**Kick-off: self-driving scrubber-dryer for hard indoor floors**

Our customer is a cleaning contractor that works in shopping centres, hospitals and stations. It can't staff its night rounds, so it wants a robot that scrubs, dries and sweeps among the public. It will own the machines and pay for every repair. We plan 1,500 a year, as a middle-priced product.

**Work**
- Scrub a strip at least 330 mm wide, sweep litter from at least 600 mm, and leave the floor dry enough to walk on.
- Carry 24 L of clean and 18 L of dirty water. One fill should last as long as one charge.
- Run for two hours on a charge.
- Travel at 1 m/s, and climb 7 degree ramps with full tanks.

**Sites**
- Doors are 800 mm clear, and it must turn round in a 1.3 m aisle.
- Staff fill it standing, so the filling mouth may be 1.1 m high at most. It empties into a floor drain without anyone lifting water.
- Two people load it into a van by ramp: 160 kg empty at most.
- The docks are already installed. They give 24 V and 30 A through two sprung pins, side by side 50 mm apart and 385 mm above the floor, on an arm that reaches out 150 mm.

**Safety**
- It must notice stairs and people. No single failed contact may keep it moving after a stop. IEC 63327 applies.
- A dead machine must be movable by hand.

**Upkeep**
- Site staff change brushes, blades and filters with hexagon keys at most. The contractor's fitters do the rest.

**Making it**
We are a sheet-metal and machine-building shop. The budget covers moulds for the visible covers, but no press dies for metalwork. Assembly is by general fitters.

---

**What the sites ask of the chassis**

I start with the ramp. I allow 140 kg empty, and 42 L of water makes 182 kg. On 7 degrees that needs 182 × 9.81 × sin 7° = 218 N, plus about 36 N of rolling drag. At a 100 mm wheel radius this is 25 N m in all.

One steered and driven wheel would have to give all of it, and needs a steering motor too. Two driven wheels with a caster in front share the load and steer by their difference in speed. I take 300 W hub motors of 17 N m each, 34 N m together, at 115 rpm, which is 1.2 m/s. Their brakes hold 16 N m each against the 22 N m that parking on the ramp needs. Geared motors would stand between the wheel carriers, where I want the squeegee's yoke.

The axle stub is 25 mm C45, slotted for the motor's leads. If the drive wheels bore everything, and a door sill doubled it, each would see 1,790 N at 44 mm from the carrier. That is 78 N m on about 0.7 cm³ where the slotted stub is also flatted, or 110 MPa. A notch at the flats' end may double that; normalised C45 yields at 305 and endures about ±200 in fatigue. As the axle doesn't turn, its load only comes and goes, at worst 110 ± 110 MPa, which it bears. Two flats in the carrier's jaw take the torque. The jaw is open below, so a wheel drops out with its cables.

**Water on top, tools underneath**

Two hours at only 0.4 L/min would use 48 L, twice the clean tank. The tanks' contents are given, so dirty water is pumped back through two filter cartridges.

The tanks stand one behind the other in a stand 312 mm wide. Side by side they would fill the flanks, which I need: pumps, valve and drain hose go on the left, power electronics on the right and signals in front. The battery lies under the tanks, since above them it would block the filling mouth. That mouth ends up 1,000 mm high. A lead-acid pack for two hours would weigh some 50 kg and take the robot to about 175 kg, so I choose lithium iron phosphate, 60 Ah and 15 kg.

At this volume I have the tanks rotationally moulded in 5 mm HDPE. Their height strays by about 5 mm, yet both rims must seal against the hood's filling well. So each tank is drilled from its rim and stood on 0 to 7 shims of 1.5 mm. The 16 mm foam gasket then fills a gap of 11 ± 0.75 mm, a squeeze of 27 to 36%.

**Scrubbing deck**

Disc brushes would fling solids outward. Two rollers, 72 × 370 mm and turning against each other, throw them into trays, and their drag on the floor largely cancels.

The deck weighs about 11 kg, and two springs add 2 × 1.77 N/mm × 22.35 mm = 79 N. Each roller therefore presses with about 93 N. With a friction of 0.3 it needs 93 × 0.3 × 0.036 = 1.0 N m, or about 0.4 N m at the motor through the 2.5:1 belt. The motor gives 0.6.

Four parallel links of 140 mm keep the deck level. A self-locking actuator lifts it by 38 mm. There the springs push with 214 N, so with the deck's weight it pulls a little over 320 N of its 500. At work its pin stands in a slot with 50 mm of travel, and the deck follows the floor by itself.

Two side brushes sweep inward ahead of the rollers. They reach to 133 mm from the middle, and the rollers to 185, so no strip is missed.

**Drying through a turn**

A squeegee fixed to the frame would leave water in every bend. Mine trails on an arm that pivots 38 mm ahead of the drive axle and swings 25 degrees each way, with two springs to centre it. Its rear blade spans about 684 mm, wider than the sweep.

The lift acts 170 mm behind the yoke's pivot and the middle of the blades lies about 334 mm behind it, so 20 mm of lift gives 39 mm there and about 20 mm at the blades' ends. About 5 kg at 334 mm asks for less than 100 N. The suction hose hangs in a bow, which straightens at full drop and swing. Guide wheels at both ends meet walls before the casting does.

**Metal and covers without press dies**

Frame, stand and most brackets are laser-cut mild steel, with sawn square tube for the front beam and the brush posts. The frame is welded on a 6.35 mm base plate and powder coated; bolted sheets are zinc plated. The deck and the squeegee's arm and yoke live in cleaning water, so they are 304. Wheel hubs are gravity cast, with the bearing seat, brake seat and rotor bore turned in one chucking. The curved squeegee body is die cast. Its die, and moulds for hubs, tanks and hidden plastic parts, lie outside the budget and must still be granted.

The covers earn their moulds. The body is PP and tapers upward, which gives it draft. The hood is PC-ABS with the well moulded in, so spills run into the clean tank. Bumper, side covers and skirt snap onto turned spools.

**Stopping**

A lidar looks out through a 22 mm slot between base and body. Two laser sensors look through the same slot at the floor about half a metre ahead of the caster; from 1 m/s on the level I expect the brakes to need about 320 mm. Down a 7 degree ramp, at 187 kg with the battery that two hours need, only 2 × 16 / 0.1 − 224 = 96 N of braking is left, and 1 m/s would take almost 1 m. So ramps are marked in the robot's map, and it slows to 0.5 m/s before the top and keeps to that down to the foot: 187 × 0.5² / (2 × 96) = 0.24 m, or 0.37 m with a tenth less brake torque or grip, so a wet ramp must prove it. A ramp left off the map would be taken too fast, so whoever maps a site checks every ramp before the first round. That can fail, so a tilt sensor, not yet in the model, must slow it too. Cameras and ultrasonic heads cover what lies above the lidar's plane.

One contact of the stop button drops the contactor. The other takes away the drive's torque and the tool board's converters, so either one stops every motor. For a dead machine, a lever behind the side door frees both brakes by cable, and its switch opens both stop channels.

**Wiring, assembly and repair**

Battery current runs in 16 mm² leads past an 80 A fuse; all loads at their ratings come to 61 A. Sockets on one board whose pins differ are of another series or pin count; twins, such as those of the two lifts, are told apart by the length of their leads. Cables to the deck have slack loops.

The fitters build frame, wheels, deck and squeegee arm first, then fan, battery, stand, tanks and electronics. The body is lowered over them, followed by hood, handle and lid. Rollers, covers and squeegee go on last. For repairs the body lifts off the same way.

**Check against the brief**

- Scrubbed strip: met, 370 mm. Swept width: met, 678 mm. Dryness: to be tested.
- Water: met. The clean tank holds 24 L below its overflow at 905 mm, and the dirty tank's float switch trips at 18 L.
- One fill per charge: to be tested, as it hangs on filter life and the film left on the floor.
- Two hours: missed for unbroken scrubbing. Fan 12 A, rollers 10, pumps, valve and side brushes 5.1 and logic 4 make 31 A, and level driving adds perhaps 4. 60 Ah / 35 A is 1.7 hours. Two hours need an average of 30 A, so with this battery the tools must rest for part of the round. It must grow to 80 Ah, as 35 A × 2 h = 70 Ah; that adds about 5 kg and, on the same footprint, a third to its height of 211 mm, which lifts tanks and filling mouth by 70 mm.
- Door: met, 700 mm wide, or about 720 with the squeegee swung out. Aisle: met, since the side brushes sweep a circle of 1.18 m.
- Filling height: met, 1.0 m; about 1.07 with the larger battery, to be checked on the pack chosen. Drain: met, by a hose that reaches below the tank. Mass: not shown, as 140 kg, or about 145 with the larger battery, is my allowance; the parts' weights must be added up.
- Speed: met, 1.2 m/s on the level, but at most 0.5 m/s down a 7 degree ramp, still to be proved. Ramp: torque met. The anti-tip wheels clear its foot by just under 3 mm on new tyres, which wear uses up, so those wheels must sit higher; stability with full tanks, as high as the larger battery puts them, is to be tested.
- Dock: position and reach met. The lifted squeegee stands out about 110 mm beyond the contacts, or 130 mm if it is swung aside, within the arm's reach. Charging isn't shown: eight LiFePO4 cells need about 29 V. The buyer must say what the docks reach; a fixed 24 V needs a step-up charger on board.
- Stairs: to be tested. People and IEC 63327: missed with this lidar, and to be tested with a safety-rated one. A single failed stop contact: motor torque goes either way, but with the contactor stuck only the drive can drop the brakes; its data must show that torque-off does this, or the second channel must cut them itself. Moving it by hand: met on the level, where it takes 36 + 0.3 × (186 + 49) = 107 N with the tools down; a 7 degree ramp adds 224 N, to be tried by two people.
- Site upkeep: met for rollers, blades and filters. The squeegee comes off by two knobs, and the rollers need only a hexagon key. Missed for the side brushes: their screws face the floor, so the nose must be raised as well. They must clip onto their hubs and pull off by hand from the side; whether the height over the floor allows it has to be tried. Filters need the clean tank drained first.
- Price and repairs: not costed, which must be done before release.

I accept some weak spots. A new battery means taking the body off. The side brushes don't lift, so they wear in transit. 
One I can't accept: the bumper gives only 5 mm against its air cushion, so it stops the robot only at a creep; at speed the sensors must do it. The lidar must therefore be a safety-rated scanner that opens both stop channels itself, which costs more and needs more room, perhaps a taller slot too.

Open points, not yet in the model that follows:
- Scanner: it holds up release, for people's safety, and so does the trial on a wet ramp.
- Battery and side brush hubs: they hold it up too, as the brief isn't met without them.
- Tilt sensor, higher anti-tip wheels, charging voltage and brake cut-off: likewise.

design.py (build123d, millimetres) builds the pieces and their assembly, and ends with product, the parts list, where each made piece names the folder of its shop programs. Its other words: bodies: what moves as one, the first standing still; joins: how the copies of a body hold; joints: a tree, each at 0 in the pose drawn; stops: copies that meet at the end of a range; loops: pins that close a linkage; couples: gears, screws, belts and cables; followers: pushed along until they touch; rolls: how it runs on the floor; springs: their two ends; cables: drawn only; order: each copy with the way it comes from, and how far; show: about six seconds of the product at work; along: threaded on before the wire is fixed; carries: the load of its use; yearly: how many are made in a year; spec: the ratings, loads, sizes and flows of such a product; drives: what moves each axis; harnesses: wires and cables with their ends, holds and runs, cut to length. Part 1 of 6:

FILE: design.py
"""Self-driving scrubber-dryer with two roller brushes, two side brushes and a trailing squeegee.

It drives toward -y, and +x is its left side. Water runs on the left, power on the right, signals in front.
"""
import functools
import math

from build123d import *


X, Y, Z = (1, 0, 0), (0, 1, 0), (0, 0, 1)
RIGHT, AHEAD, DOWN = (-1, 0, 0), (0, -1, 0), (0, 0, -1)
SIDES = (1, -1)  # left, right
CUT, KEEP = Mode.SUBTRACT, Mode.INTERSECT

# ---- Stock and standard sizes
BAND, THIN, SHEET, PLATE, THICK = 1.21, 1.9, 3.04, 4.76, 6.35
BEND_R = {THIN: 2, SHEET: 4, PLATE: 6}
CLEAR = {3: 3.4, 4: 4.5, 5: 5.5, 6: 6.6, 8: 9}
BUSH_D = 10
PITCH = {3: 0.5, 4: 0.7, 5: 0.8, 6: 1, 8: 1.25, 10: 1.5, 16: 1.5, 20: 1.5, 24: 1.5, 30: 1.5}
CLINCH = {4: (5.4, 7.9, 1.4), 5: (6.4, 8.7, 2.2)}  # self-clinching nuts, 2 high: hole, across, shank

# ---- Skin. A row: height, half width, front, widest line, back, fullness in front, fullness behind
SKIN = [
    (218, 287, -423, -110, 300, 4.2, 2.7),
    (255, 286, -420, -105, 299, 4.2, 2.7),
    (365, 282, -412, -90, 296, 4.05, 2.65),
    (530, 274, -398, -67, 290, 3.7, 2.55),
    (710, 262, -378, -47, 279, 3.3, 2.45),
    (870, 242, -351, -42, 252, 3.0, 2.4),
    (970, 218, -320, -53, 208, 3.1, 2.45),
    (1000, 200, -295, -62, 180, 3.2, 2.5),
]
WALL, BODY_WALL = 4, 4.2
HOOD_CORNER_R, CORNER_R, ROOT_R = 2.5, 1.5, 0.8  # inside corners of the hood, of 3 mm walls, and at ribs and bosses
FOOT_Z, TOP_Z = SKIN[0][0], SKIN[-1][0]
SEAM = [(-402, 622), (-386, 642), (-353, 675), (-290, 721), (-185, 774), (-60, 821), (40, 854)]  # side view of the bib's edge
SEAM_SLOPE = 18  # it runs on straight to the back
SEAM_GAP, LIP_H, LIP_IN, LIP_WALL = 0.6, 12, 4.6, 3
NECK = (0, 226, -360, -95, 205, 3.0, 2.6)  # opening in the top of the body
BODY_SCREW_X, BODY_SCREW_S = 196, 26  # on the lip, measured up its slope
BODY_RIBS, RIB_REACH, RIB_H, PLATE_PLAY = (-135, -120, -60, -45), 9, 145, 4.5
SCOOP = [(690, 84, -384), (838, 106, -343), (890, 110, -355)]  # height, half width, floor
WINDOW, SLIT, LOW_SLIT, LENS_D = (60, 27), (60, 10), (36, 11), 13
WINDOW_Z, SLIT_Z, LOW_SLIT_Z, LENS_Z, REAR_SLIT_Z, REAR_WINDOW_Z = 914, 858, 600, 619, 650, 875
PANE_T, PANE_LAP, PANE_PLAY, GLAZING_GAP, GLAZING_SQUEEZE = 1.5, 2, 0.5, 1.2, 0.2
REAR_WINDOW, REAR_WINDOW_LEAN = tuple(size + 2 * (GLAZING_GAP - PANE_PLAY) for size in WINDOW), 16.4
TOP_EYE_Y, TOP_EYE_TILT, TOP_EYE_D = -305, 47, 10.5
SONAR_AT, SONAR_WAY = [(125, -397.5, 486), (258.3, -295, 486)], [(0.14, -1, 0.1), (1, -0.33, 0.1)]  # face, flank
HORN_D, SONAR_D = 40, 18
HORN_GRIP = BODY_WALL + 0.8
HATCH, HATCH_Y, HATCH_Z, HATCH_T, HATCH_LAP = (220, 278), -60, 576, 2.2, 8
MAGNET_X, MAGNET_SPAN = 250, 164
DOCK_Z, DOCK_WINDOW, CONTACT_SPAN, DOCK_SCREWS = 385, (92, 42), 50, 44
VENT, VENT_Z, VENTS = (5, 22), 288, range(-105, 106, 15)  # behind the fan's motor
WELL, WELL_Y, WELL_Z, WELL_R = (294, 362), -81, 962, 40  # the filling well under the lid
LID = [(1000, 2), (1005, 4), (1010, 13), (1013, 29), (1014, 47)]  # height, inset from the hood's top
LID_ROOM = [(999, 5), (1004, 7.5), (1007.5, 15.5), (1010, 30), (1011, 47)]
LID_TOP, LID_BACK, LID_SWING = LID[-1][0], 128, 80
HINGE_X, HINGE_Y, HINGE_Z = 55, 138, 1005.5
HINGE_FOOT, HINGE_LEAF = [(-14, 15), (14, 15)], [(0, -26), (0, -46)]
STAY_X, STAY_FOOT, STAY_HEAD, STAY_SLEEVE = 141, (48, 980), (-190, 988), 200
STAY_SPACER_D, STAY_SPACER_L = 12, 8
STAY_SCREWS = [(-13, -15), (-13, 15)]
SCREEN, SCREEN_Y = (216, 130), 11
STOP_AT, MODE_AT, KEY_AT = (0, -115), (80, -95), (80, -150)
STOP_BEAD, STOP_BEAD_W, STOP_BEAD_H = (96, 64), 2.4, 1.5
HANDLE_D, HANDLE_X, HANDLE_Z, HANDLE_R, HANDLE_Y = 22.225, 232, 912, 170, (82, 328)
HANDLE_WALL, HANDLE_POST_Y, HANDLE_SCREW_SPAN = 1.5, 110, 38
HANDLE_SCREW_Y = (HANDLE_POST_Y - HANDLE_SCREW_SPAN / 2, HANDLE_POST_Y + HANDLE_SCREW_SPAN / 2)
HANDLE_POST, SADDLE_DEPTH, POST_LIP, NUT_PLATE = (60, 24), 7, 4, (64, 17)
HANDLE_SEAT, HANDLE_SINK_D = 4, 11
HANDLE_PLUG = [(0, -58), (8.5, -58), (9.5, -57), (9.5, 0), (11, 0), (11, 2.5), (8.5, 5), (0, 5)]

# ---- Base covers
BASE = (0, 297, -435, -110, 308, 4.2, 2.7)
BASE_OUT = [(58, -3), (182, 0), (190, 3), (194.5, 8), (196, 14)]  # height, inset
BASE_IN = [(57, 0), (181.5, 3), (188.3, 5.5), (191.8, 9.5), (193, 14.5)]
BASE_LOW, BASE_TOP, BASE_WALL, LEDGE = 58, 196, 3, 30
BUMPER_SEAM, SKIRT_SEAM, COVER_GAP, BUMPER_GIVE = -280, 30, 1.5, 5
SIDE_SPAN = (BUMPER_SEAM + BUMPER_GIVE + COVER_GAP, SKIRT_SEAM - COVER_GAP)
SKIRT_RISE = 20  # the skirt reaches up to the body, and ends the lidar's slot
SKIRT_EDGE = [(62, 50), (86, 102), (205, 114), (280, 168)]  # side view, it clears the squeegee
STRIP_Z, STRIP_H, STRIP_HALF, STRIP_SINK = 160, 21, 285, 1
STRIP_SEAT_Y, STRIP_PLAY = -318, 0.5  # where the strip's seat ends
EDGE_H = 10
BEAM, BEAM_WALL, BEAM_Y, BEAM_HALF, CUSHION = 31.75, 3, -376, 208, (200, 41, 28)
BUMPER_SPOOLS, SIDE_SPOOLS, SKIRT_SPOOLS = [(125, BEAM_Y), (244, -300)], [(250, -225), (242, -20)], [(90, 249), (185, 194)]
SPOOL_D, SPOOL_NECK, SPOOL_L = 14, 8, 30
SPOOL_GROOVE = (BASE_TOP - BASE_WALL - 0.1, BASE_TOP + 0.3)

# ---- Frame
FRAME_Z = 226
UNDER_Z = FRAME_Z - THICK
STAND_X = 153
FACE_X = STAND_X + SHEET
BULKHEAD_Y = -286
STAND_Y = (-278, 145)
SHELF_Y, SHELF_Z = (-275, 115), 451
MAST_Y, MAST_HALF, MAST_BEND_Z, MAST_LEAN, MAST_REACH = 246, 56, 690, 11, 182
NOSE_HALF, NOSE_Z = 73, 105
BEAM_TOP = sum(SPOOL_GROOVE) - UNDER_Z  # a spool that stands on it has its groove level with those that hang
BEAM_Z, BEAM_LOW = BEAM_TOP - BEAM / 2, BEAM_TOP - BEAM
STRUT_Y = (-193, -46)  # between the ways of the two rollers, and of tray and wheel
PLUG_AT, OVERFLOW_AT, BOWDEN_AT = (0, -160), (-114, -112), (252, -112)
FOOT_BOLT_X, FOOT_BOLT_Y = 176, (-215, -120, 95)
HOOD_SCREW_X, HOOD_SCREW_Y = 175, (-150, -20)
SHELF_BOLT_Y, SHELF_BOLT_Z = (-205, -120, 97), 428
FRONT_BOLT_Y, FRONT_BOLT_Z = -263, (300, 570, 860)
GROMMETS = [(-78, -122), (96, -266), (-102, 104), (-62, 94), (222, -318), (-222, -318), (176, -262), (-150, -325), OVERFLOW_AT, BOWDEN_AT]
GROMMET_D, GROMMET_BORE = 28, 22
BATTERY, BATTERY_Y = (260, 168, 211), -11
BATTERY_WAY, BAR_SCREWS, BUFFER_SPAN = BATTERY[1] + 12, (198, 74), 110  # with the body off, it slides out to the left
STRAP_BOLT, STRAP_PAD, STRAP_GAP = 97, 4.4, 3
STRAP_BOLTS = [(25, STRAP_BOLT), (-25, STRAP_BOLT)]

# ---- Wheels
WHEEL_D, WHEEL_W, TRACK, AXLE_Y = 200, 50, 440, 58
AXLE_Z = WHEEL_D / 2
CARRIER_X = 170
RIM_R, TYRE_BAND_R, ROTOR_R, HUB_BOLT_R, BRAKE_BOLT_R = 85, 88, 75, 80, 49
AXLE_SLOT, AXLE_SLOT_END, AXLE_SLOT_PAST, AXLE_THREAD = 11, 8, 3, 16.5
AXLE_FLATS, AXLE_FLAT_END, AXLE_BORE_R, AXLE_WASHER = 20, -43, 12.53, 3.4  # the flats sit in the carrier's jaw and take the torque
# Bearing seats: 6204, 20 x 47 x 14, in the hub and 6005, 25 x 47 x 12, in the cap. Seal seat: DIN 3760, 30 x 40 x 7.
AXLE = [(0, -68), (10.8, -68), (12, -66.8), (12, -50.8), (12.505, -50.3), (12.505, 10), (14, 10), (14, 13), (10.005, 13), (10.005, 25.7), (9.2, 26.5), (0, 26.5)]
SLEEVE_L = TRACK / 2 - 27 - CARRIER_X - THICK
SLEEVE = [(AXLE_BORE_R, 0), (15, 0), (15, SLEEVE_L - 1.5), (14.3, SLEEVE_L), (12.9, SLEEVE_L), (AXLE_BORE_R, SLEEVE_L - 0.4)]
HUB_SEAT = [(24.2, 13), (23.495, 13.7), (23.495, 27), (20, 27)]
HUB_BORE = [(ROTOR_R + 0.8, -25), (ROTOR_R, -24.2), (ROTOR_R, 18), (71, 18)]
HUB_RIM = [(RIM_R - 1, -25), (RIM_R, -24), (RIM_R, 25), (88, 25)]
BRAKE_SEAT_R, BRAKE_SEAT_Z, BRAKE_FLANGE_Z = (45, 53), 24, 18.5  # the seat is turned with the bearing's shoulder, so the brake's 0.2 gap hangs on turned faces only
BRAKE_SEAT = [(BRAKE_SEAT_R[0] - 0.2, 25), *[(r, BRAKE_SEAT_Z) for r in BRAKE_SEAT_R], (BRAKE_SEAT_R[1] + 0.2, 25)]
HUB = [(0, 31.5), (0, 28.5), (19.5, 28.5), *HUB_SEAT[::-1], (29, 13), (29.7, 23), (31.7, 25), *BRAKE_SEAT, (68.5, 25), (70.5, 23), *HUB_BORE[::-1], *HUB_RIM, (87.6, 31.5)]
CAP_SEAT = [(24.2, -13), (23.495, -13.7), (23.495, -27), (20.5, -27), (20, -27.5), (20, -34), (16, -34), (16, -38)]
CAP_PILOT = [(ROTOR_R - 0.7, -22), (ROTOR_R - 0.02, -22.7), (ROTOR_R - 0.02, -25), (87.5, -25)]  # its rim shuts the tyre's band in
CAP = [*CAP_SEAT, (28, -38), (28.5, -30), (87.5, -30), *CAP_PILOT[::-1], (70, -22), (69, -25), (30, -25), (29, -13)]
CASTER_Y, CASTER_D, CASTER_TRAIL, CASTER_HOLES = -356, 75, 28, (80, 60)
RELEASE_Z, RELEASE_GRIP, GRIP_FACES, PLUNGER_TRAVEL = 490, 52, (17, 26), 3  # the lever that frees the brakes, and the switch under its grip
TIP_Y, TIP_Z, TIP_D, TIP_BOSS = 186, 43, 50, 15  # the anti-tip wheels clear the floor by 18, and meet it when the robot rears by 8 degrees

# ---- Roller deck
DECK_Y, DECK_HALF, DECK_TOP = -193, 192, 86
DECK_FRONT, DECK_BACK = -281, -46
DECK_SKIRTS, EDGE_BREAK = [(DECK_FRONT + THIN / 2, 30), (DECK_BACK - THIN / 2, 58)], 0.5  # lower edges of the hood
ROLLER_D, ROLLER_L, ROLLER_OFF = 72, 370, 45
ROLLER_Z = ROLLER_D / 2
BELT_CENTRES, BIG_PULLEY_D, SMALL_PULLEY_D, BELT_AT, BELT_W = 99, 46.6, 18, 25, 9  # HTD 305-5M on 30 and 12 teeth
MOTOR_Z, MOTOR_HOLES, HOUSING_BOLT_R = ROLLER_Z + BELT_CENTRES, 38, 21.5
MOTOR_D, MOTOR_L = 76, 104
GUARD_POSTS, GUARD_GAP, GUARD_TOP = (70, 91), 40, MOTOR_Z + 26
COVER_SCREW_OFF, COVER_SCREW_Z = 27, 95
# Bearing seats: 6001, 12 x 28 x 8. Ring groove: DIN 472, 28.
HOUSING_BORE = [(14.6, 0.2), (13.995, 0.8), (13.995, 19.5), (11.5, 19.5), (11.5, 22)]
HOUSING_OUT = [(16.4, 0.2), (16.95, 0.75), (16.95, SHEET), (25, SHEET), (25, 22)]
RING_GROOVE = (14.7, 2.2, 3.5)
SHAFT = [(0, -26), (4.5, -26), (5, -25.5), (5, -4.5), (7.7, -4.5), (7.7, 3.5), (6.004, 3.5), (6.004, 35.2), (5.5, 35.7), (0, 35.7)]
DRIVER_FLAT, PULLEY_FLAT = (3.5, -26, -12), (5, 22, 35.7)  # height over the axis, from, to
SHAFT_FLATS = {1: [DRIVER_FLAT, PULLEY_FLAT], -1: [DRIVER_FLAT]}
STUB = [(0, -16), (5.5, -16), (6.004, -15.5), (6.004, -8), (7.7, -8), (7.7, SHEET), (0, SHEET)]
IDLER = [(11, -26), (16, -26), (17.9, -20), (17.9, -3.5), (21, -3.5), (21, -1), (14.6, -1), (13.97, -1.6), (13.97, -16), (11, -16)]  # the brush has 3.5 of end play
DRIVER_TEETH, DRIVER_R = 6, 18.5
TRAY, TRAY_Z = (184, 54, 66), 14
TRAY_X = TRAY[0] / 2 + 0.5
TRAY_Y = DECK_BACK - 2 * THIN - 0.5 - TRAY[1] / 2
SPRAY_D, SPRAY_BORE, SPRAY_Y, SPRAY_HALF, JETS, JET_D = 12.7, 6.7, -262, 160, range(-140, 141, 40), 1.5
SPRAY_TAP = (11, 14)  # depths of thread and hole
SPRAY_Z = DECK_TOP + SPRAY_D / 2
LINK_L, LINK_DROOP, LINK_Y, LINK_Z = 140, 9, -305, (145, 185)
LINK_END_Y = LINK_Y + LINK_L * math.cos(math.radians(LINK_DROOP))
LINK_END_Z = [z - LINK_L * math.sin(math.radians(LINK_DROOP)) for z in LINK_Z]
DECK_LIFT = 38
DECK_SPRING_AT = [(s * 128, DECK_Y - s * 35) for s in SIDES]
SPRING_SEAT = [(2.25, 0), (22, 0), (22, 3), (16.5, 3), (16.5, 10), (14.5, 12), (2.25, 12)]
DECK_SPRING = dict(wire=3, outer=40, active_coils=8, free_length=150, fitted_length=UNDER_Z - DECK_TOP - 6)
ACTUATOR_L, STROKE = 165, 50  # eye to eye when it is run in, which is when its tool is up
LUG_PIN, LUG_FLOAT, LUG_X, POST_X = 65, STROKE, 11.2, 20.5  # at the foot of a ramp a tool floats as high as it is lifted

# ---- Side brushes
BRUSH_X, BRUSH_Y, BRUSH_R, TUFTS = 236, -365, 103, 11
BRUSH_FOOT_Z, BRUSH_DISC_Z, BRUSH_BOLT_R = 62, 40, 16
BRUSH_HUB = [(4, 0), (21.5, 0), (21.5, 6), (11, 6), (11, 17.5), (10.5, 18), (4.5, 18), (4, 17.5)]

# ---- Squeegee
SQUEEGEE_R, SQUEEGEE_Y, SQUEEGEE_ARC, SQUEEGEE_HALF = 408, 314, 52.5, 20
ARC_Y = SQUEEGEE_Y - SQUEEGEE_R
SQUEEGEE_LOW, SQUEEGEE_PART, SQUEEGEE_TOP = 22, 51, 55
BLADE_T, BLADE_H, BAND_Z, BLADE_BOLT_Z, BLADE_HOLE = 3, 50.5, (25, 49), 37, 6.5
BLADE_BOLTS, NOTCHES, NOTCH = range(-45, 46, 18), range(-44, 45, 11), (6, 9)
KNOB_ANGLE, GUIDE_ANGLE, GUIDE_D = 8, 51, 65  # the guide wheels stand 6 proud of the bands' corners
END_SEAL_ANGLE, END_SEAL_T = 49, 10
TRAIL_X, TRAIL_Y, TRAIL_D = 120, 374, 35
TRAIL_STEM = (42, 66)  # two nuts on it set each trail wheel 5 up or down
BLADE_BEND = 3  # at work the blades bend over until the trail wheels carry; they are drawn straight
TRAIL_Z = TRAIL_D / 2 + BLADE_BEND
# The knobs draw the squeegee against the arm between two ridges and the pitch screw. A turn of that screw tips it by 1 degree, or 3 at the blades' ends;
# it is set on the floor, about half a turn from here, so that ends and middle press alike
RIDGE, RIDGE_Y, PITCH_Y, PITCH_SCREW_L = (36, 3, 2), 324, 268, 16
ARM_Z = SQUEEGEE_TOP + RIDGE[2]
SWING_Y, SWING, ARM_HALF, STOP_R, STOP_D = 20, 25, 22, 110, 16
STOP_ANGLE = SWING + math.degrees(math.asin((ARM_HALF + STOP_D / 2) / STOP_R))
YOKE_Y, YOKE_Z, YOKE_TOP, YOKE_HALF = -20, 82, ARM_Z - 2, CARRIER_X - 1.4
YOKE_LUG, YOKE_LIFT = (118, 150), 20
YOKE_ANCHOR, ARM_ANCHOR, ANCHOR_Z = (135, 22), (12, 75), ARM_Z + 18
SWING_SPRING = dict(wire=2.5, outer=20, active_coils=29, free_length=100, fitted_length=math.dist(YOKE_ANCHOR, ARM_ANCHOR) - 6)

# ---- Water
TANK_HALF, TANK_WALL, TANK_R, TANK_EDGE, TANK_TOP = 146, 5, 26, 12, 947
SHIM_T, SHIMS = 1.5, 3
TANK_Z = SHELF_Z + SHIMS * SHIM_T
CLEAN_Y, WASTE_Y = (-278, -52), (-46, 145)
CLEAN_BEADS, WASTE_BEADS, BEAD = (570, 670), (570, 670, 770), 12
CLEAN_MOUTH, WASTE_MOUTH, MOUTH_R = (236, 172, -164), (236, 108, 33), 30  # across, along, middle
CLEAN_HOLE, WASTE_HOLE, WELL_GASKET_T = (228, 164, CLEAN_MOUTH[2]), (170, 100, WASTE_MOUTH[2]), 16  # in the well's floor
TANK_NUT_Y, TANK_NUT_Z, TANK_NUT_D, TANK_NUT_HEAD = (-165, -5), 860, 16, 3
TANK_SLOT, TANK_WASHER_T = (13, 19), 3  # slots and foam take up the 1% by which a tank's size strays
TANK_PAD_T = STAND_X - TANK_HALF - TANK_NUT_HEAD  # the foam is 6 thick, and is drawn squeezed
CLEAN_PORTS = {"strainer": (-185, 486, 20), "float": (-136, 630, 20), "union": (-198, 800, 20)}  # y, z, thread
WASTE_PORTS = {"strainer": (0, 525, 20), "float": (34, 832, 20)}  # the strainer stands over the sludge
BOSS_WALL, BOSS_L, BOSS_FLANGE, PORT_SEAL_T, PORT_HEAD = 3, 18, 2.5, 2, 18
PORT_FACE = BOSS_FLANGE + 0.8 * PORT_SEAL_T
OVERFLOW_D, OVERFLOW_Z = 20, (204, 905)  # 24 L stand at 890
SPOUT_L, ELBOW_LEG, ELBOW_SOCKET = 80, 11, 12  # the overflow ends beside the deck, over the floor
PIPE_X, PIPE_Y, PIPE_Z, PIPE_D, PIPE_WALL, PORT_Z = (0, -85), 178, (430, 858), 40, 2, 883  # suction, vacuum
FAN_CUFF_GAP, FAN_CUFF_LAP, FAN_CUFF_D = 15, 20, 46  # a rubber cuff bridges the gap between riser and fan
WALL_SEAL, WALL_SEAL_LIP = 4, 3
PLUG_Z, PLUG_BORE, PLUG_THREAD = TANK_Z + TANK_WALL, 16, (6, 18)
PLUG_ROD_D, PLUG_ROD_Z, PLUG_GRIP, PLUG_GRIP_R = 5, (PLUG_Z + 8, 925), 90, 12
CAGE_Z, CAGE_SEAT, CAGE_FLOOR, SEAT_D, BALL_D = -114, 24, 110, 32, 44  # from the wall; below the head's middle
CAGE_LIFT, CAGE_NECK = 30, (-84, -66)  # the head stands above the port, so the air draws the ball shut only after the float switch has tripped
CAGE_D, CAGE_WALL, CAGE_BARS = 64, 2, 6
BALL_RISE = CAGE_FLOOR - CAGE_SEAT - (BALL_D + math.sqrt(BALL_D ** 2 - SEAT_D ** 2)) / 2
FILTER_X, FILTER_Y, FILTER_Z, FILTER_SCREW = 60, CLEAN_PORTS["union"][0], 712, (60, -257)
TANK_LID, GASKET_T, COVER_LIFT = (258, 350), 4, 2.8
COVER_KNOBS, COVER_NUT_D = [(s * 104, WASTE_MOUTH[2]) for s in SIDES], 9
DRAIN_AT, DRAIN_THREAD, DRAIN_FLANGE, DRAIN_DROP = (95, 105), 30, 9, 38
DRAIN_X, DRAIN_LOOP_R, DRAIN_RUN_Z, DRAIN_END_Z = 213, 42, 462, 875  # the hose runs above the battery's way, and ends upright above the full level
CLIP_REACH, UPPER_CLIP_Z = 42, 770
TRANSFER_AT, TRANSFER_MOUTH = (-30, 110), 28
EXHAUST_R, EXHAUST_TURN, EXHAUST_D, EXHAUST_TOP, EXHAUST_LOW = 80, 143, 32, 88, -80
FAN_MOUNT_R, FAN_MOUNT_H = 69, 15
HOSE_X = FACE_X + 30
SUCTION_WAY, SUCTION_WAY_Y, SUCTION_BAY, SUCTION_BAY_Y = (124, 76, 36), 196, (44, 80, 22), 168  # the suction hose's opening in the base plate, and a bay for its bow
SUCTION_BOW = [("frame", 158, 367, -35), ("frame", 154, 213, 17), ("squeegee", 240, 135, 79)]  # the hose's slack: body, y, z, lean from plumb


# ---- Places

def at(origin, z=Z, x=None):
    """A place whose z axis points along z."""
    return Location(Plane(origin, x_dir=x or (Y if abs(Vector(z).X) > 0.7 else (Vector(X) - Vector(z).normalized() * Vector(z).normalized().X)), z_dir=z))


def on_side(side, x, y, z):
    """A place on a face that looks to that side; its y axis points up."""
    return at((side * x, y, z), (side, 0, 0), (0, side, 0))


def on_front(x, z, y=BULKHEAD_Y, lean=0):
    return Pos(x, y, z) * Rot(90 - lean, 0, 0)


def on_back(x, z, y, lean=0):
    return Pos(x, y, z) * Rot(0, 0, 180) * Rot(90 - lean, 0, 0)


def spot(place, x=0, y=0, z=0):
    return tuple((place * Pos(x, y, z)).position)


def way(place, direction=Z):
    return tuple(Vector(spot(place, *direction)) - place.position)


def grid(a, b=0):
    return [(i * a / 2, j * b / 2) for i in (SIDES if a else (0,)) for j in (SIDES if b else (0,))]


def ring(r, count, start=90):
    return [(r * math.cos(a), r * math.sin(a)) for a in (math.radians(start + k * 360 / count) for k in range(count))]


def both(points):
    return [(s * p[0], *p[1:]) for p in points for s in SIDES]


def on_arc(angle, r=SQUEEGEE_R, centre=ARC_Y):
    return r * math.sin(math.radians(angle)), centre + r * math.cos(math.radians(angle))


FLIP = Rot(180, 0, 0)
WHEELS = [Pos(s * TRACK / 2, AXLE_Y, AXLE_Z) * Rot(0, s * 90, -s * 90) for s in SIDES]  # y points down
TIP_AXLES = [on_side(-s, -CARRIER_X, TIP_Y, TIP_Z) for s in SIDES]
DECK_SIDES = [on_side(s, DECK_HALF, DECK_Y, 0) for s in SIDES]  # the left one drives the rear roller
DRIVES = [p * Pos(ROLLER_OFF, ROLLER_Z) for p in DECK_SIDES]
MOTORS = [p * Pos(ROLLER_OFF, MOTOR_Z) for p in DECK_SIDES]
COVERS = [p * Pos(-ROLLER_OFF, 0) for p in DECK_SIDES[::-1]]
IDLERS = [p * Pos(0, ROLLER_Z) for p in COVERS]
LINK_ROOTS = [on_side(s, NOSE_HALF, LINK_Y, z) for s in SIDES for z in LINK_Z]
LINK_ENDS = [on_side(s, NOSE_HALF, LINK_END_Y, z) for s in SIDES for z in LINK_END_Z]
LINKS = [at(spot(a, z=1), way(a), b.position - a.position) for a, b in zip(LINK_ROOTS, LINK_ENDS)]
YOKE_PIVOTS = [on_side(-s, -CARRIER_X, YOKE_Y, YOKE_Z) for s in SIDES]
PIVOTS = LINK_ROOTS + LINK_ENDS
LUG_FEET = [Pos(0, DECK_Y, DECK_TOP + PLATE), Pos(*YOKE_LUG, YOKE_TOP)]  # deck, squeegee
LUGS = [p * on_side(s, LUG_X, 0, 0) for p in LUG_FEET for s in SIDES]
ROD_EYES = [p * Pos(0, 0, LUG_PIN) for p in LUG_FEET]
ACTUATORS = [p * Pos(0, 0, ACTUATOR_L + lift) for p, lift in zip(ROD_EYES, (DECK_LIFT, YOKE_LIFT))]
BRUSHES = [Pos(s * BRUSH_X, BRUSH_Y) * Rot(0, 0, 90 - s * 90) for s in SIDES]
SET_SCREW = at((BRUSH_HUB[3][0], 0, 12), X)
BEAM_SPOOLS, PLATE_SPOOLS = both(BUMPER_SPOOLS[:1]), both(BUMPER_SPOOLS[1:] + SIDE_SPOOLS + SKIRT_SPOOLS)
BRUSH_POST_X = BEAM_HALF - BEAM / 2
SWING_STOPS = both([on_arc(STOP_ANGLE, STOP_R, SWING_Y)])
HINGES = [Pos(s * HINGE_X, HINGE_Y, HINGE_Z) for s in SIDES]
STAYS = [at((s * STAY_X, *STAY_FOOT), X, Vector(0, *STAY_HEAD) - Vector(0, *STAY_FOOT)) for s in SIDES]
STAY_SHUT = math.dist(STAY_FOOT, STAY_HEAD)
STAY_OPEN = math.dist(STAY_FOOT, spot(HINGES[0] * Rot(-LID_SWING, 0, 0) * HINGES[0].inverse(), 0, *STAY_HEAD)[1:])
STAY_PIVOTS = [on_side(-s, -STAND_X, *STAY_FOOT) for s in SIDES]
STAY_BRACKETS = [Pos(s * STAY_X, STAY_HEAD[0], HINGE_Z + 1) * Rot(0, 0, 90 - s * 90) for s in SIDES]
BATTERY_BAR = on_side(1, FACE_X, BATTERY_Y, 365)
HANDLE_POSTS = [on_side(s, FACE_X + THICK, HANDLE_POST_Y, HANDLE_Z) for s in SIDES]
SONARS = [at(p, w) for p, w in zip(both(SONAR_AT), both(SONAR_WAY))]
LIP = Pos(0, SEAM[-1][0], SEAM[-1][1] + LIP_H) * Rot(SEAM_SLOPE, 0, 0) * Pos(0, BODY_SCREW_S)
BODY_SCREWS = [LIP * Pos(s * BODY_SCREW_X, 0) for s in SIDES]
LIP_T = WALL * math.cos(math.radians(SEAM_SLOPE))
BODY_BRACKETS = [LIP * Rot(0, 0, 90 - s * 90) * Pos(FACE_X, 0, -LIP_T) for s in SIDES]
WINDOW_SEAT, SLIT_SEAT = on_front(0, WINDOW_Z, -339.6, 14.5), on_front(0, SLIT_Z, -346, -13)
LOW_SEAT, LENS_SEAT = on_front(0, LOW_SLIT_Z, -389.6), on_front(0, LENS_Z, -387.9)
REAR_SEAT, REAR_WINDOW_SEAT = on_back(0, REAR_SLIT_Z, 282), on_back(0, REAR_WINDOW_Z, 248.1, REAR_WINDOW_LEAN)
TOP_SEAT = Pos(0, TOP_EYE_Y, 988.6) * Rot(TOP_EYE_TILT, 0, 0)
CAMERA_HOLES, CAMERA_T, SHORT_POST, LONG_POST = grid(72), 25, 16, 70
CAMERAS = [on_front(0, WINDOW_Z, BULKHEAD_Y - SHORT_POST), on_back(0, REAR_SLIT_Z, MAST_Y + SHEET),
           on_back(0, MAST_BEND_Z, MAST_Y + SHEET / 2, MAST_LEAN) * Pos(0, MAST_REACH, SHEET / 2), on_front(0, LOW_SLIT_Z, BULKHEAD_Y - LONG_POST)]  # ahead, dock, back, low
CAMERA_NAMES = ["Depth camera-1", "Depth camera-2", "Depth camera-3", "RGB-D camera-1"]
FLOOR_CAMERA, DOWN_TILT, FLOOR_CASE = on_front(0, SLIT_Z, SLIT_SEAT.position.Y), 40, (70, 14, 11)
FLOOR_CASE_AT = SLIT_SEAT * Pos(0, 0, -2.65)  # the inside of the hood
TOP_CAMERA, TOP_CAMERA_HOLES = TOP_SEAT * Pos(0, 0, -35.5), grid(32)
CLIFF_AT, CLIFF_DIP, CLIFF_TOE, CLIFF_SCREWS = (95, -340), 25, 15, both([(15, 15)])
CLIFFS = [Pos(s * CLIFF_AT[0], CLIFF_AT[1], FRAME_Z) * Rot(0, 0, s * CLIFF_TOE) for s in SIDES]
CLIFF_EYE = on_front(0, THIN / 2, 0, -CLIFF_DIP) * Pos(0, 18, THIN / 2)
DRAIN_PORT = Pos(*DRAIN_AT, TANK_Z) * FLIP
TRANSFER_PORTS = [Pos(*p, TANK_Z) * Rot(0, 0, 90) * FLIP for p in (TRANSFER_AT, PLUG_AT)]  # waste, clean
SPOUT = on_side(-1, ELBOW_LEG - OVERFLOW_AT[0], OVERFLOW_AT[1], OVERFLOW_Z[0] - ELBOW_LEG)
SPOUT_ELBOWS = [SPOUT * Pos(0, 0, -ELBOW_LEG), SPOUT * Pos(0, 0, SPOUT_L + ELBOW_LEG) * FLIP]
HOSE_BRACKET = on_side(1, FACE_X, HATCH_Y, HATCH_Z)
HOSE_CLIPS = [HOSE_BRACKET * Pos(0, 0, THIN), on_side(1, FACE_X, HATCH_Y, UPPER_CLIP_Z)]
FAN = Pos(PIPE_X[1], PIPE_Y, FRAME_Z + FAN_MOUNT_H)
FAN_CUFF, FAN_CUFF_HALF = Pos(PIPE_X[1], PIPE_Y, PIPE_Z[0] - FAN_CUFF_GAP / 2), FAN_CUFF_GAP / 2 + FAN_CUFF_LAP
FAN_MOUNTS = ring(FAN_MOUNT_R, 3, EXHAUST_TURN - 60)
EXHAUST = Rot(0, 0, EXHAUST_TURN) * Pos(EXHAUST_R, 0)
PACK = Pos(0, BATTERY_Y, FRAME_Z + THIN)
STRAPS = [PACK * Rot(0, 0, turn) for turn in (0, 180)]
FILTERS = [Pos(s * FILTER_X, FILTER_Y, FILTER_Z) for s in SIDES]

# Units on 2 mm flanges with M4 screws: what carries each, its place, its holes
FLANGE = 2
UNITS = {
    "Computer-1": ("bulkhead", on_front(0, 715), grid(150, 134)),
    "Router-1": ("bulkhead", on_front(-20, 530), grid(116)),
    "Traction drive-1": ("right", on_side(-1, FACE_X, 55, 530), grid(164, 70)),
    "Contactor-1": ("right", on_side(-1, FACE_X, -75, 492), grid(0, 66)),
    "Logic breaker-1": ("right", on_side(-1, FACE_X, -140, 506) * Rot(0, 0, 90), grid(92)),
    "Tool breaker-1": ("right", on_side(-1, FACE_X, 12, 411), grid(92)),
    "Minus bar-1": ("right", on_side(-1, FACE_X, -90, 375), grid(92)),
    "Pump-1": ("bar", on_side(1, FACE_X + SHEET, WASTE_PORTS["strainer"][0] + 35, 365), grid(36, 66)),
    "Pump-2": ("left", on_side(1, FACE_X, CLEAN_PORTS["strainer"][0] + 25, 365), grid(36, 66)),
    "Water valve-1": ("left", on_side(1, FACE_X, CLEAN_PORTS["strainer"][0] - 40, 480), [(-18, 14), (-18, -14)]),
    "Release base-1": ("left", on_side(1, FACE_X, BOWDEN_AT[1], RELEASE_Z), grid(40)),
    "Lever switch-1": ("left", on_side(1, FACE_X, BOWDEN_AT[1], RELEASE_Z + RELEASE_GRIP), [(-40, 0), (20, 0)]),
    "Lidar-1": ("base", Pos(0, -380, FRAME_Z), grid(76)),
    "Bumper switch-1": ("base", Pos(160, -335, FRAME_Z), grid(0, 48)),
    "Main switch-1": ("base", Pos(-192, 152, FRAME_Z), grid(0, 62)),
    "Main fuse-1": ("base", Pos(-231, -74, FRAME_Z), grid(72)),
    "Loudspeaker-1": ("base", Pos(-238, -146, FRAME_Z), grid(0, 72)),
}
FUSE_CAP, FUSE_STUD = (56, 28), 18
BOARD_T, BOARD_R, BOARD_LIFT = 1.6, 3, 10
CONTROLLER, CONTROLLER_AT = (170, 90), on_front(0, 400, BULKHEAD_Y - BOARD_LIFT)
MOTOR_BOARD, MOTOR_BOARD_AT = (190, 110), on_side(-1, FACE_X + BOARD_LIFT, -145, 630)

CAN, KEY, SPARE = ["CAN_H", "CAN_L", "GND"], ["KEY_A", "KEY_B"], None
# Sockets: job, kind, place of pin 1, turn, nets. Those whose pins differ are of another series or pin count, so that a wrong plug doesn't fit
CONTROLLER_SOCKETS = {
    "J1": ("supply", "VH", -77, -18, -90, ["GND", "+24V"]),
    "J2": ("contactor", "XA", -77, 2, -90, ["COIL-", "COIL+"]),
    "J3": ("motor board", "XH", -77, 22, -90, [*CAN, "SAFE+", "BUS+"]),
    "J4": ("computer supply", "VH", -56, 37, 180, ["GND", "PC+"]),
    "J5": ("computer link", "XH", -38, 37, 180, ["TX", "RX", "GND"]),
    "J6": ("router", "XH", -22, 37, 180, ["GND", "+12V"]),
    "J7": ("sonars", "XH", 32, 37, 180, [net for k in (1, 2) for net in ("+5V", f"PING{k}", f"ECHO{k}", "GND")]),
    "J8": ("lid", "XA", 77, 8, 90, ["STOP+", "COIL+", "STOP+", "SAFE+", "MODE", "GND", *KEY]),
    "J9": ("floats", "XH", 77, -20, 90, ["FLOAT1", "GND", "FLOAT2", "GND"]),
    "J10": ("left cliff, bumper", "XH", 48, -37, 0, ["+5V", "CLIFF1", "GND", "BUMP", "GND", SPARE]),
    "J11": ("right cliff, light", "XA", -60, -37, 0, ["+5V", "CLIFF2", "GND", "LIGHT-", "LIGHT+", SPARE]),
    "J12": ("lidar", "XH", -22, -37, 0, ["GND", "LIDAR+"]),
    "J13": ("battery", "XA", 18, -37, 0, CAN + KEY),
    "J14": ("side sonars", "XH", 60, 37, 180, [net for k in (3, 4) for net in ("+5V", f"PING{k}", f"ECHO{k}", "GND")]),
}
MOTOR_SOCKETS = {
    "J1": ("supply", "terminal", -76, -32, 0, ["GND", "+24V"]),
    "J2": ("fan", "XT30", -87, 14, -90, ["FAN-", "FAN+"]),
    "J3": ("rear roller", "VH", -38, -47, 0, ["ROLL1-", "ROLL1+"]),
    "J4": ("front roller", "VH", -15, -47, 0, ["ROLL2-", "ROLL2+"]),
    "J5": ("deck lift", "XH", 8, -47, 0, ["LIFT1A", "LIFT1B"]),
    "J6": ("squeegee lift", "XH", -87, 36, -90, ["LIFT2A", "LIFT2B"]),
    "J7": ("water", "XH", 30, -47, 0, ["PUMP1-", "PUMP1+", "PUMP2-", "PUMP2+", "VALVE-", "VALVE+"]),
    "J8": ("side brushes", "XH", 66, -47, 0, ["BRUSH1-", "BRUSH1+", "BRUSH2-", "BRUSH2+"]),
    "J9": ("controller", "XH", 87, 22, 90, [*CAN, "SAFE+", "BUS+"]),
    "J10": ("traction drive", "XA", -87, -8, -90, [*CAN, "SAFE+"]),
}


def board_holes(size):
    return grid(size[0] - 10, size[1] - 10) + [(0, 0)]


def bridges(letter, sheet, *places):
    return {f"{letter}{k}": (sheet, place) for k, place in enumerate(places, 1)}


def outside(side, y, z, turn=0):
    return on_side(side, FACE_X, y, z) * Rot(0, 0, turn)


def inside(side, y, z):
    return on_side(-side, -STAND_X, y, z)


def on_base(x, y, turn=0):
    return Pos(x, y, FRAME_Z) * Rot(0, 0, turn)


# Bridges for cable ties; the bundle runs along the y axis of each place
TIES = {
    **bridges("B", "base", on_base(-208, 60), Pos(56, 100, UNDER_Z) * FLIP * Rot(0, 0, 90), on_base(-105, -190, 90), on_base(0, -245, 90), on_base(100, -200, 110),
              on_base(212, -175, 90), on_base(-218, -272), on_base(220, -122), on_base(218, -272), on_base(40, 122, 90), on_base(-245, 35)),
    **bridges("R", "right", outside(-1, 83, 385), outside(-1, 113, 385), outside(-1, -185, 500), outside(-1, -185, 350), outside(-1, 10, 650, 90), outside(-1, 115, 650, 90),
              inside(-1, 131, 592), inside(-1, 131, 340), outside(-1, -232, 400, 90), outside(-1, -235, 490),
              *[outside(-1, y, 712, 90) for y in (-228, -60, 110)], inside(-1, 131, 860), outside(-1, -225, 345, -45), inside(-1, -15, 383) * Rot(0, 0, 90)),
    **bridges("L", "left", *[outside(1, y, 735, 90) for y in (-230, -110, 100)], inside(1, 131, 860), outside(1, -32, 620), outside(1, -5, 735, 90), outside(1, -200, 610)),
    **bridges("F", "bulkhead", on_front(-125, 400) * Rot(0, 0, 90),
              *[on_front(*p) for p in ((40, 295), (115, 315), (-115, 315), (15, 475), (-110, 490), (-110, 620), (135, 470), (135, 630), (128, 830), (53, 560),
                                       (-138, 460), (-138, 560), (85, 475))], on_front(-78, 474) * Rot(0, 0, 90)),
    **bridges("N", "mast", on_front(10, 315, MAST_Y), CAMERAS[2] * Pos(28, -90)),
}
STRIP_LEAD = on_front(-150, STRIP_Z, -429.8)
LID_CABLE_X, LID_CABLE_Y = 100, 116
TIE_MOUNTS = [Pos(119, y, LID_ROOM[-1][0]) * FLIP for y in (58, -50)]
MINUS_STUDS, DRIVE_STUDS = (-30, -10, 10, 30), [(69, 23), (69, -23)]


# ---- Features, used inside a BuildPart

def block(x, y, z, mode=Mode.ADD):
    """A box; each size is a range, or a width about zero."""
    x, y, z = [sorted(v) if isinstance(v, tuple) else (-v / 2, v / 2) for v in (x, y, z)]
    with Locations((x[0], y[0], z[0])):
        Box(x[1] - x[0], y[1] - y[0], z[1] - z[0], align=Align.MIN, mode=mode)


def rounds(d, z0, z1, places=((0, 0),), mode=Mode.ADD, d1=None):
    """A cylinder, or a cone from d to d1, along the z axis of each place."""
    with Locations(*[(p if isinstance(p, Location) else Pos(*p)) * Pos(0, 0, (z0 + z1) / 2) for p in places]):
        if d1:
            Cone(d / 2, d1 / 2, z1 - z0, mode=mode)
        else:
            Cylinder(d / 2, z1 - z0, mode=mode)


def holes(d, z0, z1, places=((0, 0),)):
    rounds(d, z0, z1, places, CUT)


def blind_holes(d, thread, depth, places):
    """Blind tapped holes that go down from each place; the drill's point is left out"""
    core = round(d - PITCH[d], 1)
    holes(d, -thread, 0, places)
    holes(core, -depth, 0, places)


def prism(sketch, z0, z1, plane=Plane.XY, mode=Mode.ADD, taper=0):
    plane = Plane(plane) if isinstance(plane, Location) else plane
    extrude(plane.offset(z0) * sketch, abs(z1 - z0), dir=plane.z_dir * math.copysign(1, z1 - z0), taper=taper, mode=mode)


def outline(points, radius=0):
    """A polygon; a third number rounds that corner otherwise."""
    area = sum(a[0] * b[1] - b[0] * a[1] for a, b in zip(points, [*points[1:], points[0]]))
    with BuildSketch(mode=Mode.PRIVATE) as sketch:
        Polygon(*[tuple(p[:2]) for p in (points if area > 0 else points[::-1])], align=None)
        for x, y, *own in points:
            if r := (own[0] if own else radius):
                fillet(sketch.vertices().sort_by_distance((x, y, 0))[0], r)
    return sketch.sketch


def mirrored(half):
    return [*half, *[(-p[0], *p[1:]) for p in half[::-1]]]


def pad(w, h, r, x=0, y=0):
    """A rounded rectangle."""
    with BuildSketch(mode=Mode.PRIVATE) as sketch:
        with Locations((x, y)):
            if 2 * r < min(w, h):
                RectangleRounded(w, h, r)
            elif w == h:
                Circle(w / 2)
            else:
                SlotOverall(max(w, h), min(w, h), rotation=90 * (h > w))
    return sketch.sketch


def hexagon(flats):
    return outline(ring(flats / math.sqrt(3), 6, 0))


def spun(profile, mode=Mode.ADD):
    revolve(Plane.XZ * outline(profile), Axis.Z, mode=mode)


def folded(points, t):
    """The section of a bent sheet whose middle line runs through the points."""
    line = [Vector(p) for p in points]
    ways = [(b - a).normalized() for a, b in zip(line, line[1:])]
    edges = {1: [], -1: []}
    for point, before, after in zip(line, [ways[0], *ways], [*ways, ways[-1]]):
        mitre, turn = Vector(Z).cross(before + after) / (1 + before.dot(after)), before.cross(after).Z
        for side, edge in edges.items():
            corner = point + mitre * (side * t / 2)
            edge.append((corner.X, corner.Y, 0 if abs(turn) < 1e-6 else BEND_R[t] + t * (turn * side < 0)))
    return outline(edges[1] + edges[-1][::-1])


def channel(half, floor, top, t):
    """A U section by its outside sizes."""
    middle = floor + math.copysign(t / 2, top - floor)
    return folded(mirrored([(half - t / 2, top), (half - t / 2, middle)]), t)


def level(part, z):
    """The largest level face at that height."""
    return part.faces().filter_by(Axis.Z).filter_by_position(Axis.Z, z - 0.01, z + 0.01).sort_by(SortBy.AREA)[-1]


def inner_edges(face):
    return [edge for wire in face.inner_wires() for edge in wire.edges()]


def unit_holes(sheet):
    """Tapped holes for the units on that sheet, and the slots beside its tie bridges."""
    if places := [place * Pos(*p) for host, place, pattern in UNITS.values() if host == sheet for p in pattern]:
        holes(4, -THICK, 0, places)
    if slots := [place * pad(6.4 if sheet == "base" else 4, 9, 4, x) for host, place in TIES.values() if host == sheet for x in (-6.5, 6.5)]:
        extrude(Sketch([slot.face() for slot in slots]), -THICK, mode=CUT)


# ---- Sculpted bodies that the covers are cut from

def plan_point(row, turn, inset):
    """A point of a row's outline, two half superellipses, moved inward by inset."""
    _, half, front, widest, back, n_front, n_back = row
    c, s = math.cos(math.radians(turn)), math.sin(math.radians(turn))
    depth, n = (back - widest, n_back) if s > 0 else (widest - front, n_front)
    r = (abs(c) ** n + abs(s) ** n) ** (-1 / n)
    normal = Vector(math.copysign(abs(c) ** (n - 1), c) / half, math.copysign(abs(s) ** (n - 1), s) / depth).normalized()
    return Vector(half * r * c, widest + depth * r * s) - normal * inset


def plan(row, z, inset=0):
    sides = [Edge.make_spline([plan_point(row, start + 10 * k, inset) + Vector(0, 0, z) for k in range(19)],
                              [Vector(s * row[1] * math.radians(10), 0) for s in ways], parameters=list(range(19)), scale=False)
             for start, ways in ((-90, (1, -1)), (90, (-1, 1)))]
    return Face(Wire(sides))


@functools.cache
def skin(inset=0):
    """Body and hood as one solid; with an inset, the room inside, which is open below."""
    sections = []
    for low, row, high in zip([SKIN[0], *SKIN], SKIN, [*SKIN[1:], SKIN[-1]]):
        lean = (high[2] - low[2]) / (high[0] - low[0])
        sections.append(plan(row, row[0] - inset / 4 * (row is SKIN[0]), inset * math.hypot(1, lean)))
    with BuildPart(mode=Mode.PRIVATE) as body:
        loft(sections)
        if inset:
            block(900, 1200, (TOP_Z - inset, TOP_Z + 9), CUT)
    return body.part


@functools.cache
def above_seam(lift=0):
    slope = Vector(1, 0).rotate(Axis.Z, SEAM_SLOPE)
    with BuildPart(mode=Mode.PRIVATE) as room:
        with BuildSketch(Plane.YZ.shift_origin((0, 0, lift))):
            with BuildLine():
                curve = Spline(*SEAM, tangents=[(0.6, 0.8), slope])
                back = curve @ 1 + slope * 400
                Polyline(curve @ 1, back, (back.X, 1200), (-520, 1200), (-520, SEAM[0][1]), curve @ 0)
            make_face()
        extrude(amount=420, both=True)
    return room.part


@functools.cache
def scoop(sink=0):
    """The hollow under the brow, through which a camera sees the floor."""
    with BuildPart(mode=Mode.PRIVATE) as hollow:
        for z, half, floor in SCOOP:
            with BuildSketch(Plane((0, floor + sink, z))):
                with BuildLine():
                    curve = Spline(*mirrored([(half + 30, -30), (half, -4), (0.8 * half, 1.6), (0.55 * half, 1.2), (0.25 * half, 0.2)]))
                    Polyline(curve @ 1, (-half - 30, -70), (half + 30, -70), curve @ 0)
                make_face()
        loft(ruled=True)
    return hollow.part


def window_core(seat, size, out):
    """What a window takes from a wall: the pane's seat and the opening behind it."""
    w, h = size
    with BuildPart(mode=Mode.PRIVATE) as core:
        extrude(seat * pad(w, h, 3 if w > h else h), 200, dir=out)
        extrude(seat * (pad(w - 2 * PANE_LAP, h - 2 * PANE_LAP, 2) if w > h else pad(w / 2, h / 2, h)), -8, dir=out)
    return core.part

@functools.cache
def body_cores():
    """The body's openings, by the way in which they open."""
    with BuildPart(mode=Mode.PRIVATE) as hatch:
        prism(pad(*HATCH, 16, HATCH_Y, HATCH_Z), 235, 420, Plane.YZ)
        add(skin(HATCH_T), mode=CUT)
        prism(pad(HATCH[0] - 2 * HATCH_LAP, HATCH[1] - 2 * HATCH_LAP, 10, HATCH_Y, HATCH_Z), 235, 400, Plane.YZ)
    with BuildPart(mode=Mode.PRIVATE) as dock:
        prism(pad(*DOCK_WINDOW, 8), 0, 140, on_back(0, DOCK_Z, 285), taper=-2)
    with BuildPart(mode=Mode.PRIVATE) as vents:
        for x in VENTS:
            prism(pad(*VENT, 2, x), 0, 30, on_back(0, VENT_Z, 280), taper=-1)
        prism(pad(2 * VENTS[-1] + 10, VENT[1] + 4, 2), 25, 140, on_back(0, VENT_Z, 280))
    return {"-Y": [window_core(LOW_SEAT, LOW_SLIT, AHEAD), window_core(LENS_SEAT, (LENS_D + 2 * GLAZING_GAP,) * 2, AHEAD)],
            "+Y": [window_core(REAR_SEAT, LOW_SLIT, Y), window_core(REAR_WINDOW_SEAT, REAR_WINDOW, Y), dock.part, vents.part], "+X": [hatch.part]}


def hood_cores():
    return [window_core(WINDOW_SEAT, WINDOW, AHEAD), window_core(SLIT_SEAT, SLIT, AHEAD)]


def handle_core(post):
    with BuildPart(mode=Mode.PRIVATE) as core:
        prism(pad(HANDLE_POST[0] + 2, HANDLE_POST[1] + 2, 2), 14, 140, post, taper=-1)
    return core.part


def well(grown=0, floor=WELL_Z):
    """The room of the filling well, which drains into the tanks"""
    with BuildPart(mode=Mode.PRIVATE) as room:
        prism(pad(WELL[0] + 2 * grown, WELL[1] + 2 * grown, WELL_R + grown, 0, WELL_Y), TOP_Z, floor, taper=2)
        fillet(room.edges().group_by(Axis.Z)[0], 3 + 0.75 * grown)
    return room.part


def mouth(size, grown=0):
    w, h, y = size
    return pad(w + 2 * grown, h + 2 * grown, MOUTH_R + grown, 0, y)


def stepped(row, steps, more=0):
    with BuildPart(mode=Mode.PRIVATE) as body:
        loft([plan(row, z, inset + more) for z, inset in steps], ruled=True)
    return body.part


def taller(steps, rise):
    return [steps[0], *[(z + rise, inset) for z, inset in steps[1:]]]


@functools.cache
def base_shell(rise=0):
    with BuildPart(mode=Mode.PRIVATE) as shell:
        add(stepped(BASE, taller(BASE_OUT, rise)))
        add(stepped(BASE, taller(BASE_IN, rise)), mode=CUT)
        extrude(plan(BASE, BASE_TOP + rise - 9, LEDGE), 20, dir=Z, mode=CUT)
    return shell.part


def strip_core(play=0):
    """The light strip's seat; it ends in a step across the wall."""
    with BuildPart(mode=Mode.PRIVATE) as core:
        prism(pad(200, STRIP_H - 2 * play, 4, STRIP_SEAT_Y - 100, STRIP_Z), -BASE[1], BASE[1], Plane.YZ)
        add(stepped(BASE, BASE_OUT[:2], STRIP_SINK), mode=CUT)
        rounds(11 - 2 * play, -12, 4, [STRIP_LEAD])
    return core.part


def fork(x, y, turn, give=0, rise=0):
    """Two springy prongs on a cover's ledge, which snap round a spool; with give, the cover can slide on toward it."""
    r = SPOOL_NECK / 2
    prongs = mirrored([(9, -30), (8, 9), (r + 1.5, 9), (r - 0.5, 3.5), (r - 0.5, 2.4), (r + 0.2, 1), (r + 0.2, -2.5 - give), (1.5, -4.4 - give), (1.5, -14)])
    prism(outline(prongs), -BASE_WALL, 0, Pos(x, y, BASE_TOP + rise) * Rot(0, 0, turn))


# ---- Covers

def neck():
    """The opening in the top of the body, less two ears for its screws"""
    with BuildPart(mode=Mode.PRIVATE) as opening:
        add(stepped(NECK, [(600, -2), (960, 4)]))
        for s in SIDES:
            prism(pad(60, 28, 8, s * (BODY_SCREW_X + 20), LIP.position.Y), 850, 900, mode=CUT, taper=-1)
    return opening.part


def body_shell():
    with BuildPart(mode=Mode.PRIVATE) as ribs:  # they stand on the base plate
        for turn in BODY_RIBS:
            root = plan_point(SKIN[0], turn, BODY_WALL)
            rib = at((root.X, root.Y, FRAME_Z), Z, plan_point(SKIN[0], turn, 9) - root)
            loft([rib * Pos(0, 0, z) * outline([(a, -w), (b, -w), (b, w), (a, w)]) for z, a, b, w in ((0, -1, RIB_REACH, 0.9), (RIB_H, RIB_REACH + 0.7, RIB_REACH + 1.5, 1.1))])
        add(skin(WALL / 2), mode=KEEP)
    with BuildPart(mode=Mode.PRIVATE) as shell:
        add(skin() - above_seam(LIP_H))
        add(above_seam() - skin(LIP_IN), mode=CUT)  # leaves a lip inside the hood
        add(skin(BODY_WALL) - above_seam(LIP_H - WALL) - (above_seam(-LIP_WALL) - skin(LIP_IN + LIP_WALL)), mode=CUT)
        add(neck(), mode=CUT)
        add(ribs.part)
    return shell.part


def make_body():
    with BuildPart() as drills:
        rounds(HORN_D, -10, 10, SONARS)
        rounds(CLEAR[5], -9, 1, BODY_SCREWS)
    with BuildPart() as body:
        add(body_shell())
        add([core for cores in body_cores().values() for core in cores] + drills.solids(), mode=CUT)
    return body.part


def hood_shell():
    with BuildPart(mode=Mode.PRIVATE) as shell:
        add(skin() - scoop())
        add(skin(WALL) - scoop(WALL), mode=CUT)
        add(above_seam(SEAM_GAP), mode=KEEP)
        add(well(WALL, WELL_Z - WALL))
        add(well(), mode=CUT)
        fillet(level(shell, TOP_Z - WALL).edges(), HOOD_CORNER_R)
        fillet(inner_edges(level(shell, TOP_Z)), HOOD_CORNER_R + WALL)  # the well's rim
        for size in (CLEAN_HOLE, WASTE_HOLE):
            prism(mouth(size), WELL_Z - WALL, WELL_Z, mode=CUT, taper=-2)
        extrude(TOP_SEAT * pad(*[LENS_D + 2] * 3), 20, dir=Z, mode=CUT)
        holes(CLEAR[5], TOP_Z - 5, TOP_Z, both([(HOOD_SCREW_X, y) for y in HOOD_SCREW_Y]))
        holes(4, -12, 0, [h * Pos(*p) for h in HINGES for p in HINGE_FOOT])
        for s in SIDES:  # ways for the lid's cables
            prism(pad(30, 22, 8, s * (LID_CABLE_X + 6), LID_CABLE_Y), TOP_Z - 5, TOP_Z + 1, mode=CUT, taper=2)
    return shell.part


WELL_WALLS = [p * Pos(0, 0, STAY_SPACER_L - 1) for p in STAY_PIVOTS]


def make_hood():
    with BuildPart() as drills:
        rounds(TOP_EYE_D, -WALL - 1, 0, [TOP_SEAT])
        rounds(STAY_SPACER_D, -WALL - 1, 0, WELL_WALLS)
        rounds(COVER_NUT_D, WELL_Z - WALL, WELL_Z, COVER_KNOBS)
    with BuildPart() as hood:
        add(hood_shell())
        add(hood_cores() + [handle_core(post) for post in HANDLE_POSTS] + drills.solids(), mode=CUT)
    return hood.part


def lid_body(steps, back):
    with BuildPart(mode=Mode.PRIVATE) as body:
        add(stepped(SKIN[-1], steps))
        prism(outline([(back + 0.5, 990), (250, 990), (250, 1020), (back - 1, 1020)]), -250, 250, Plane.YZ, CUT)
    return body.part
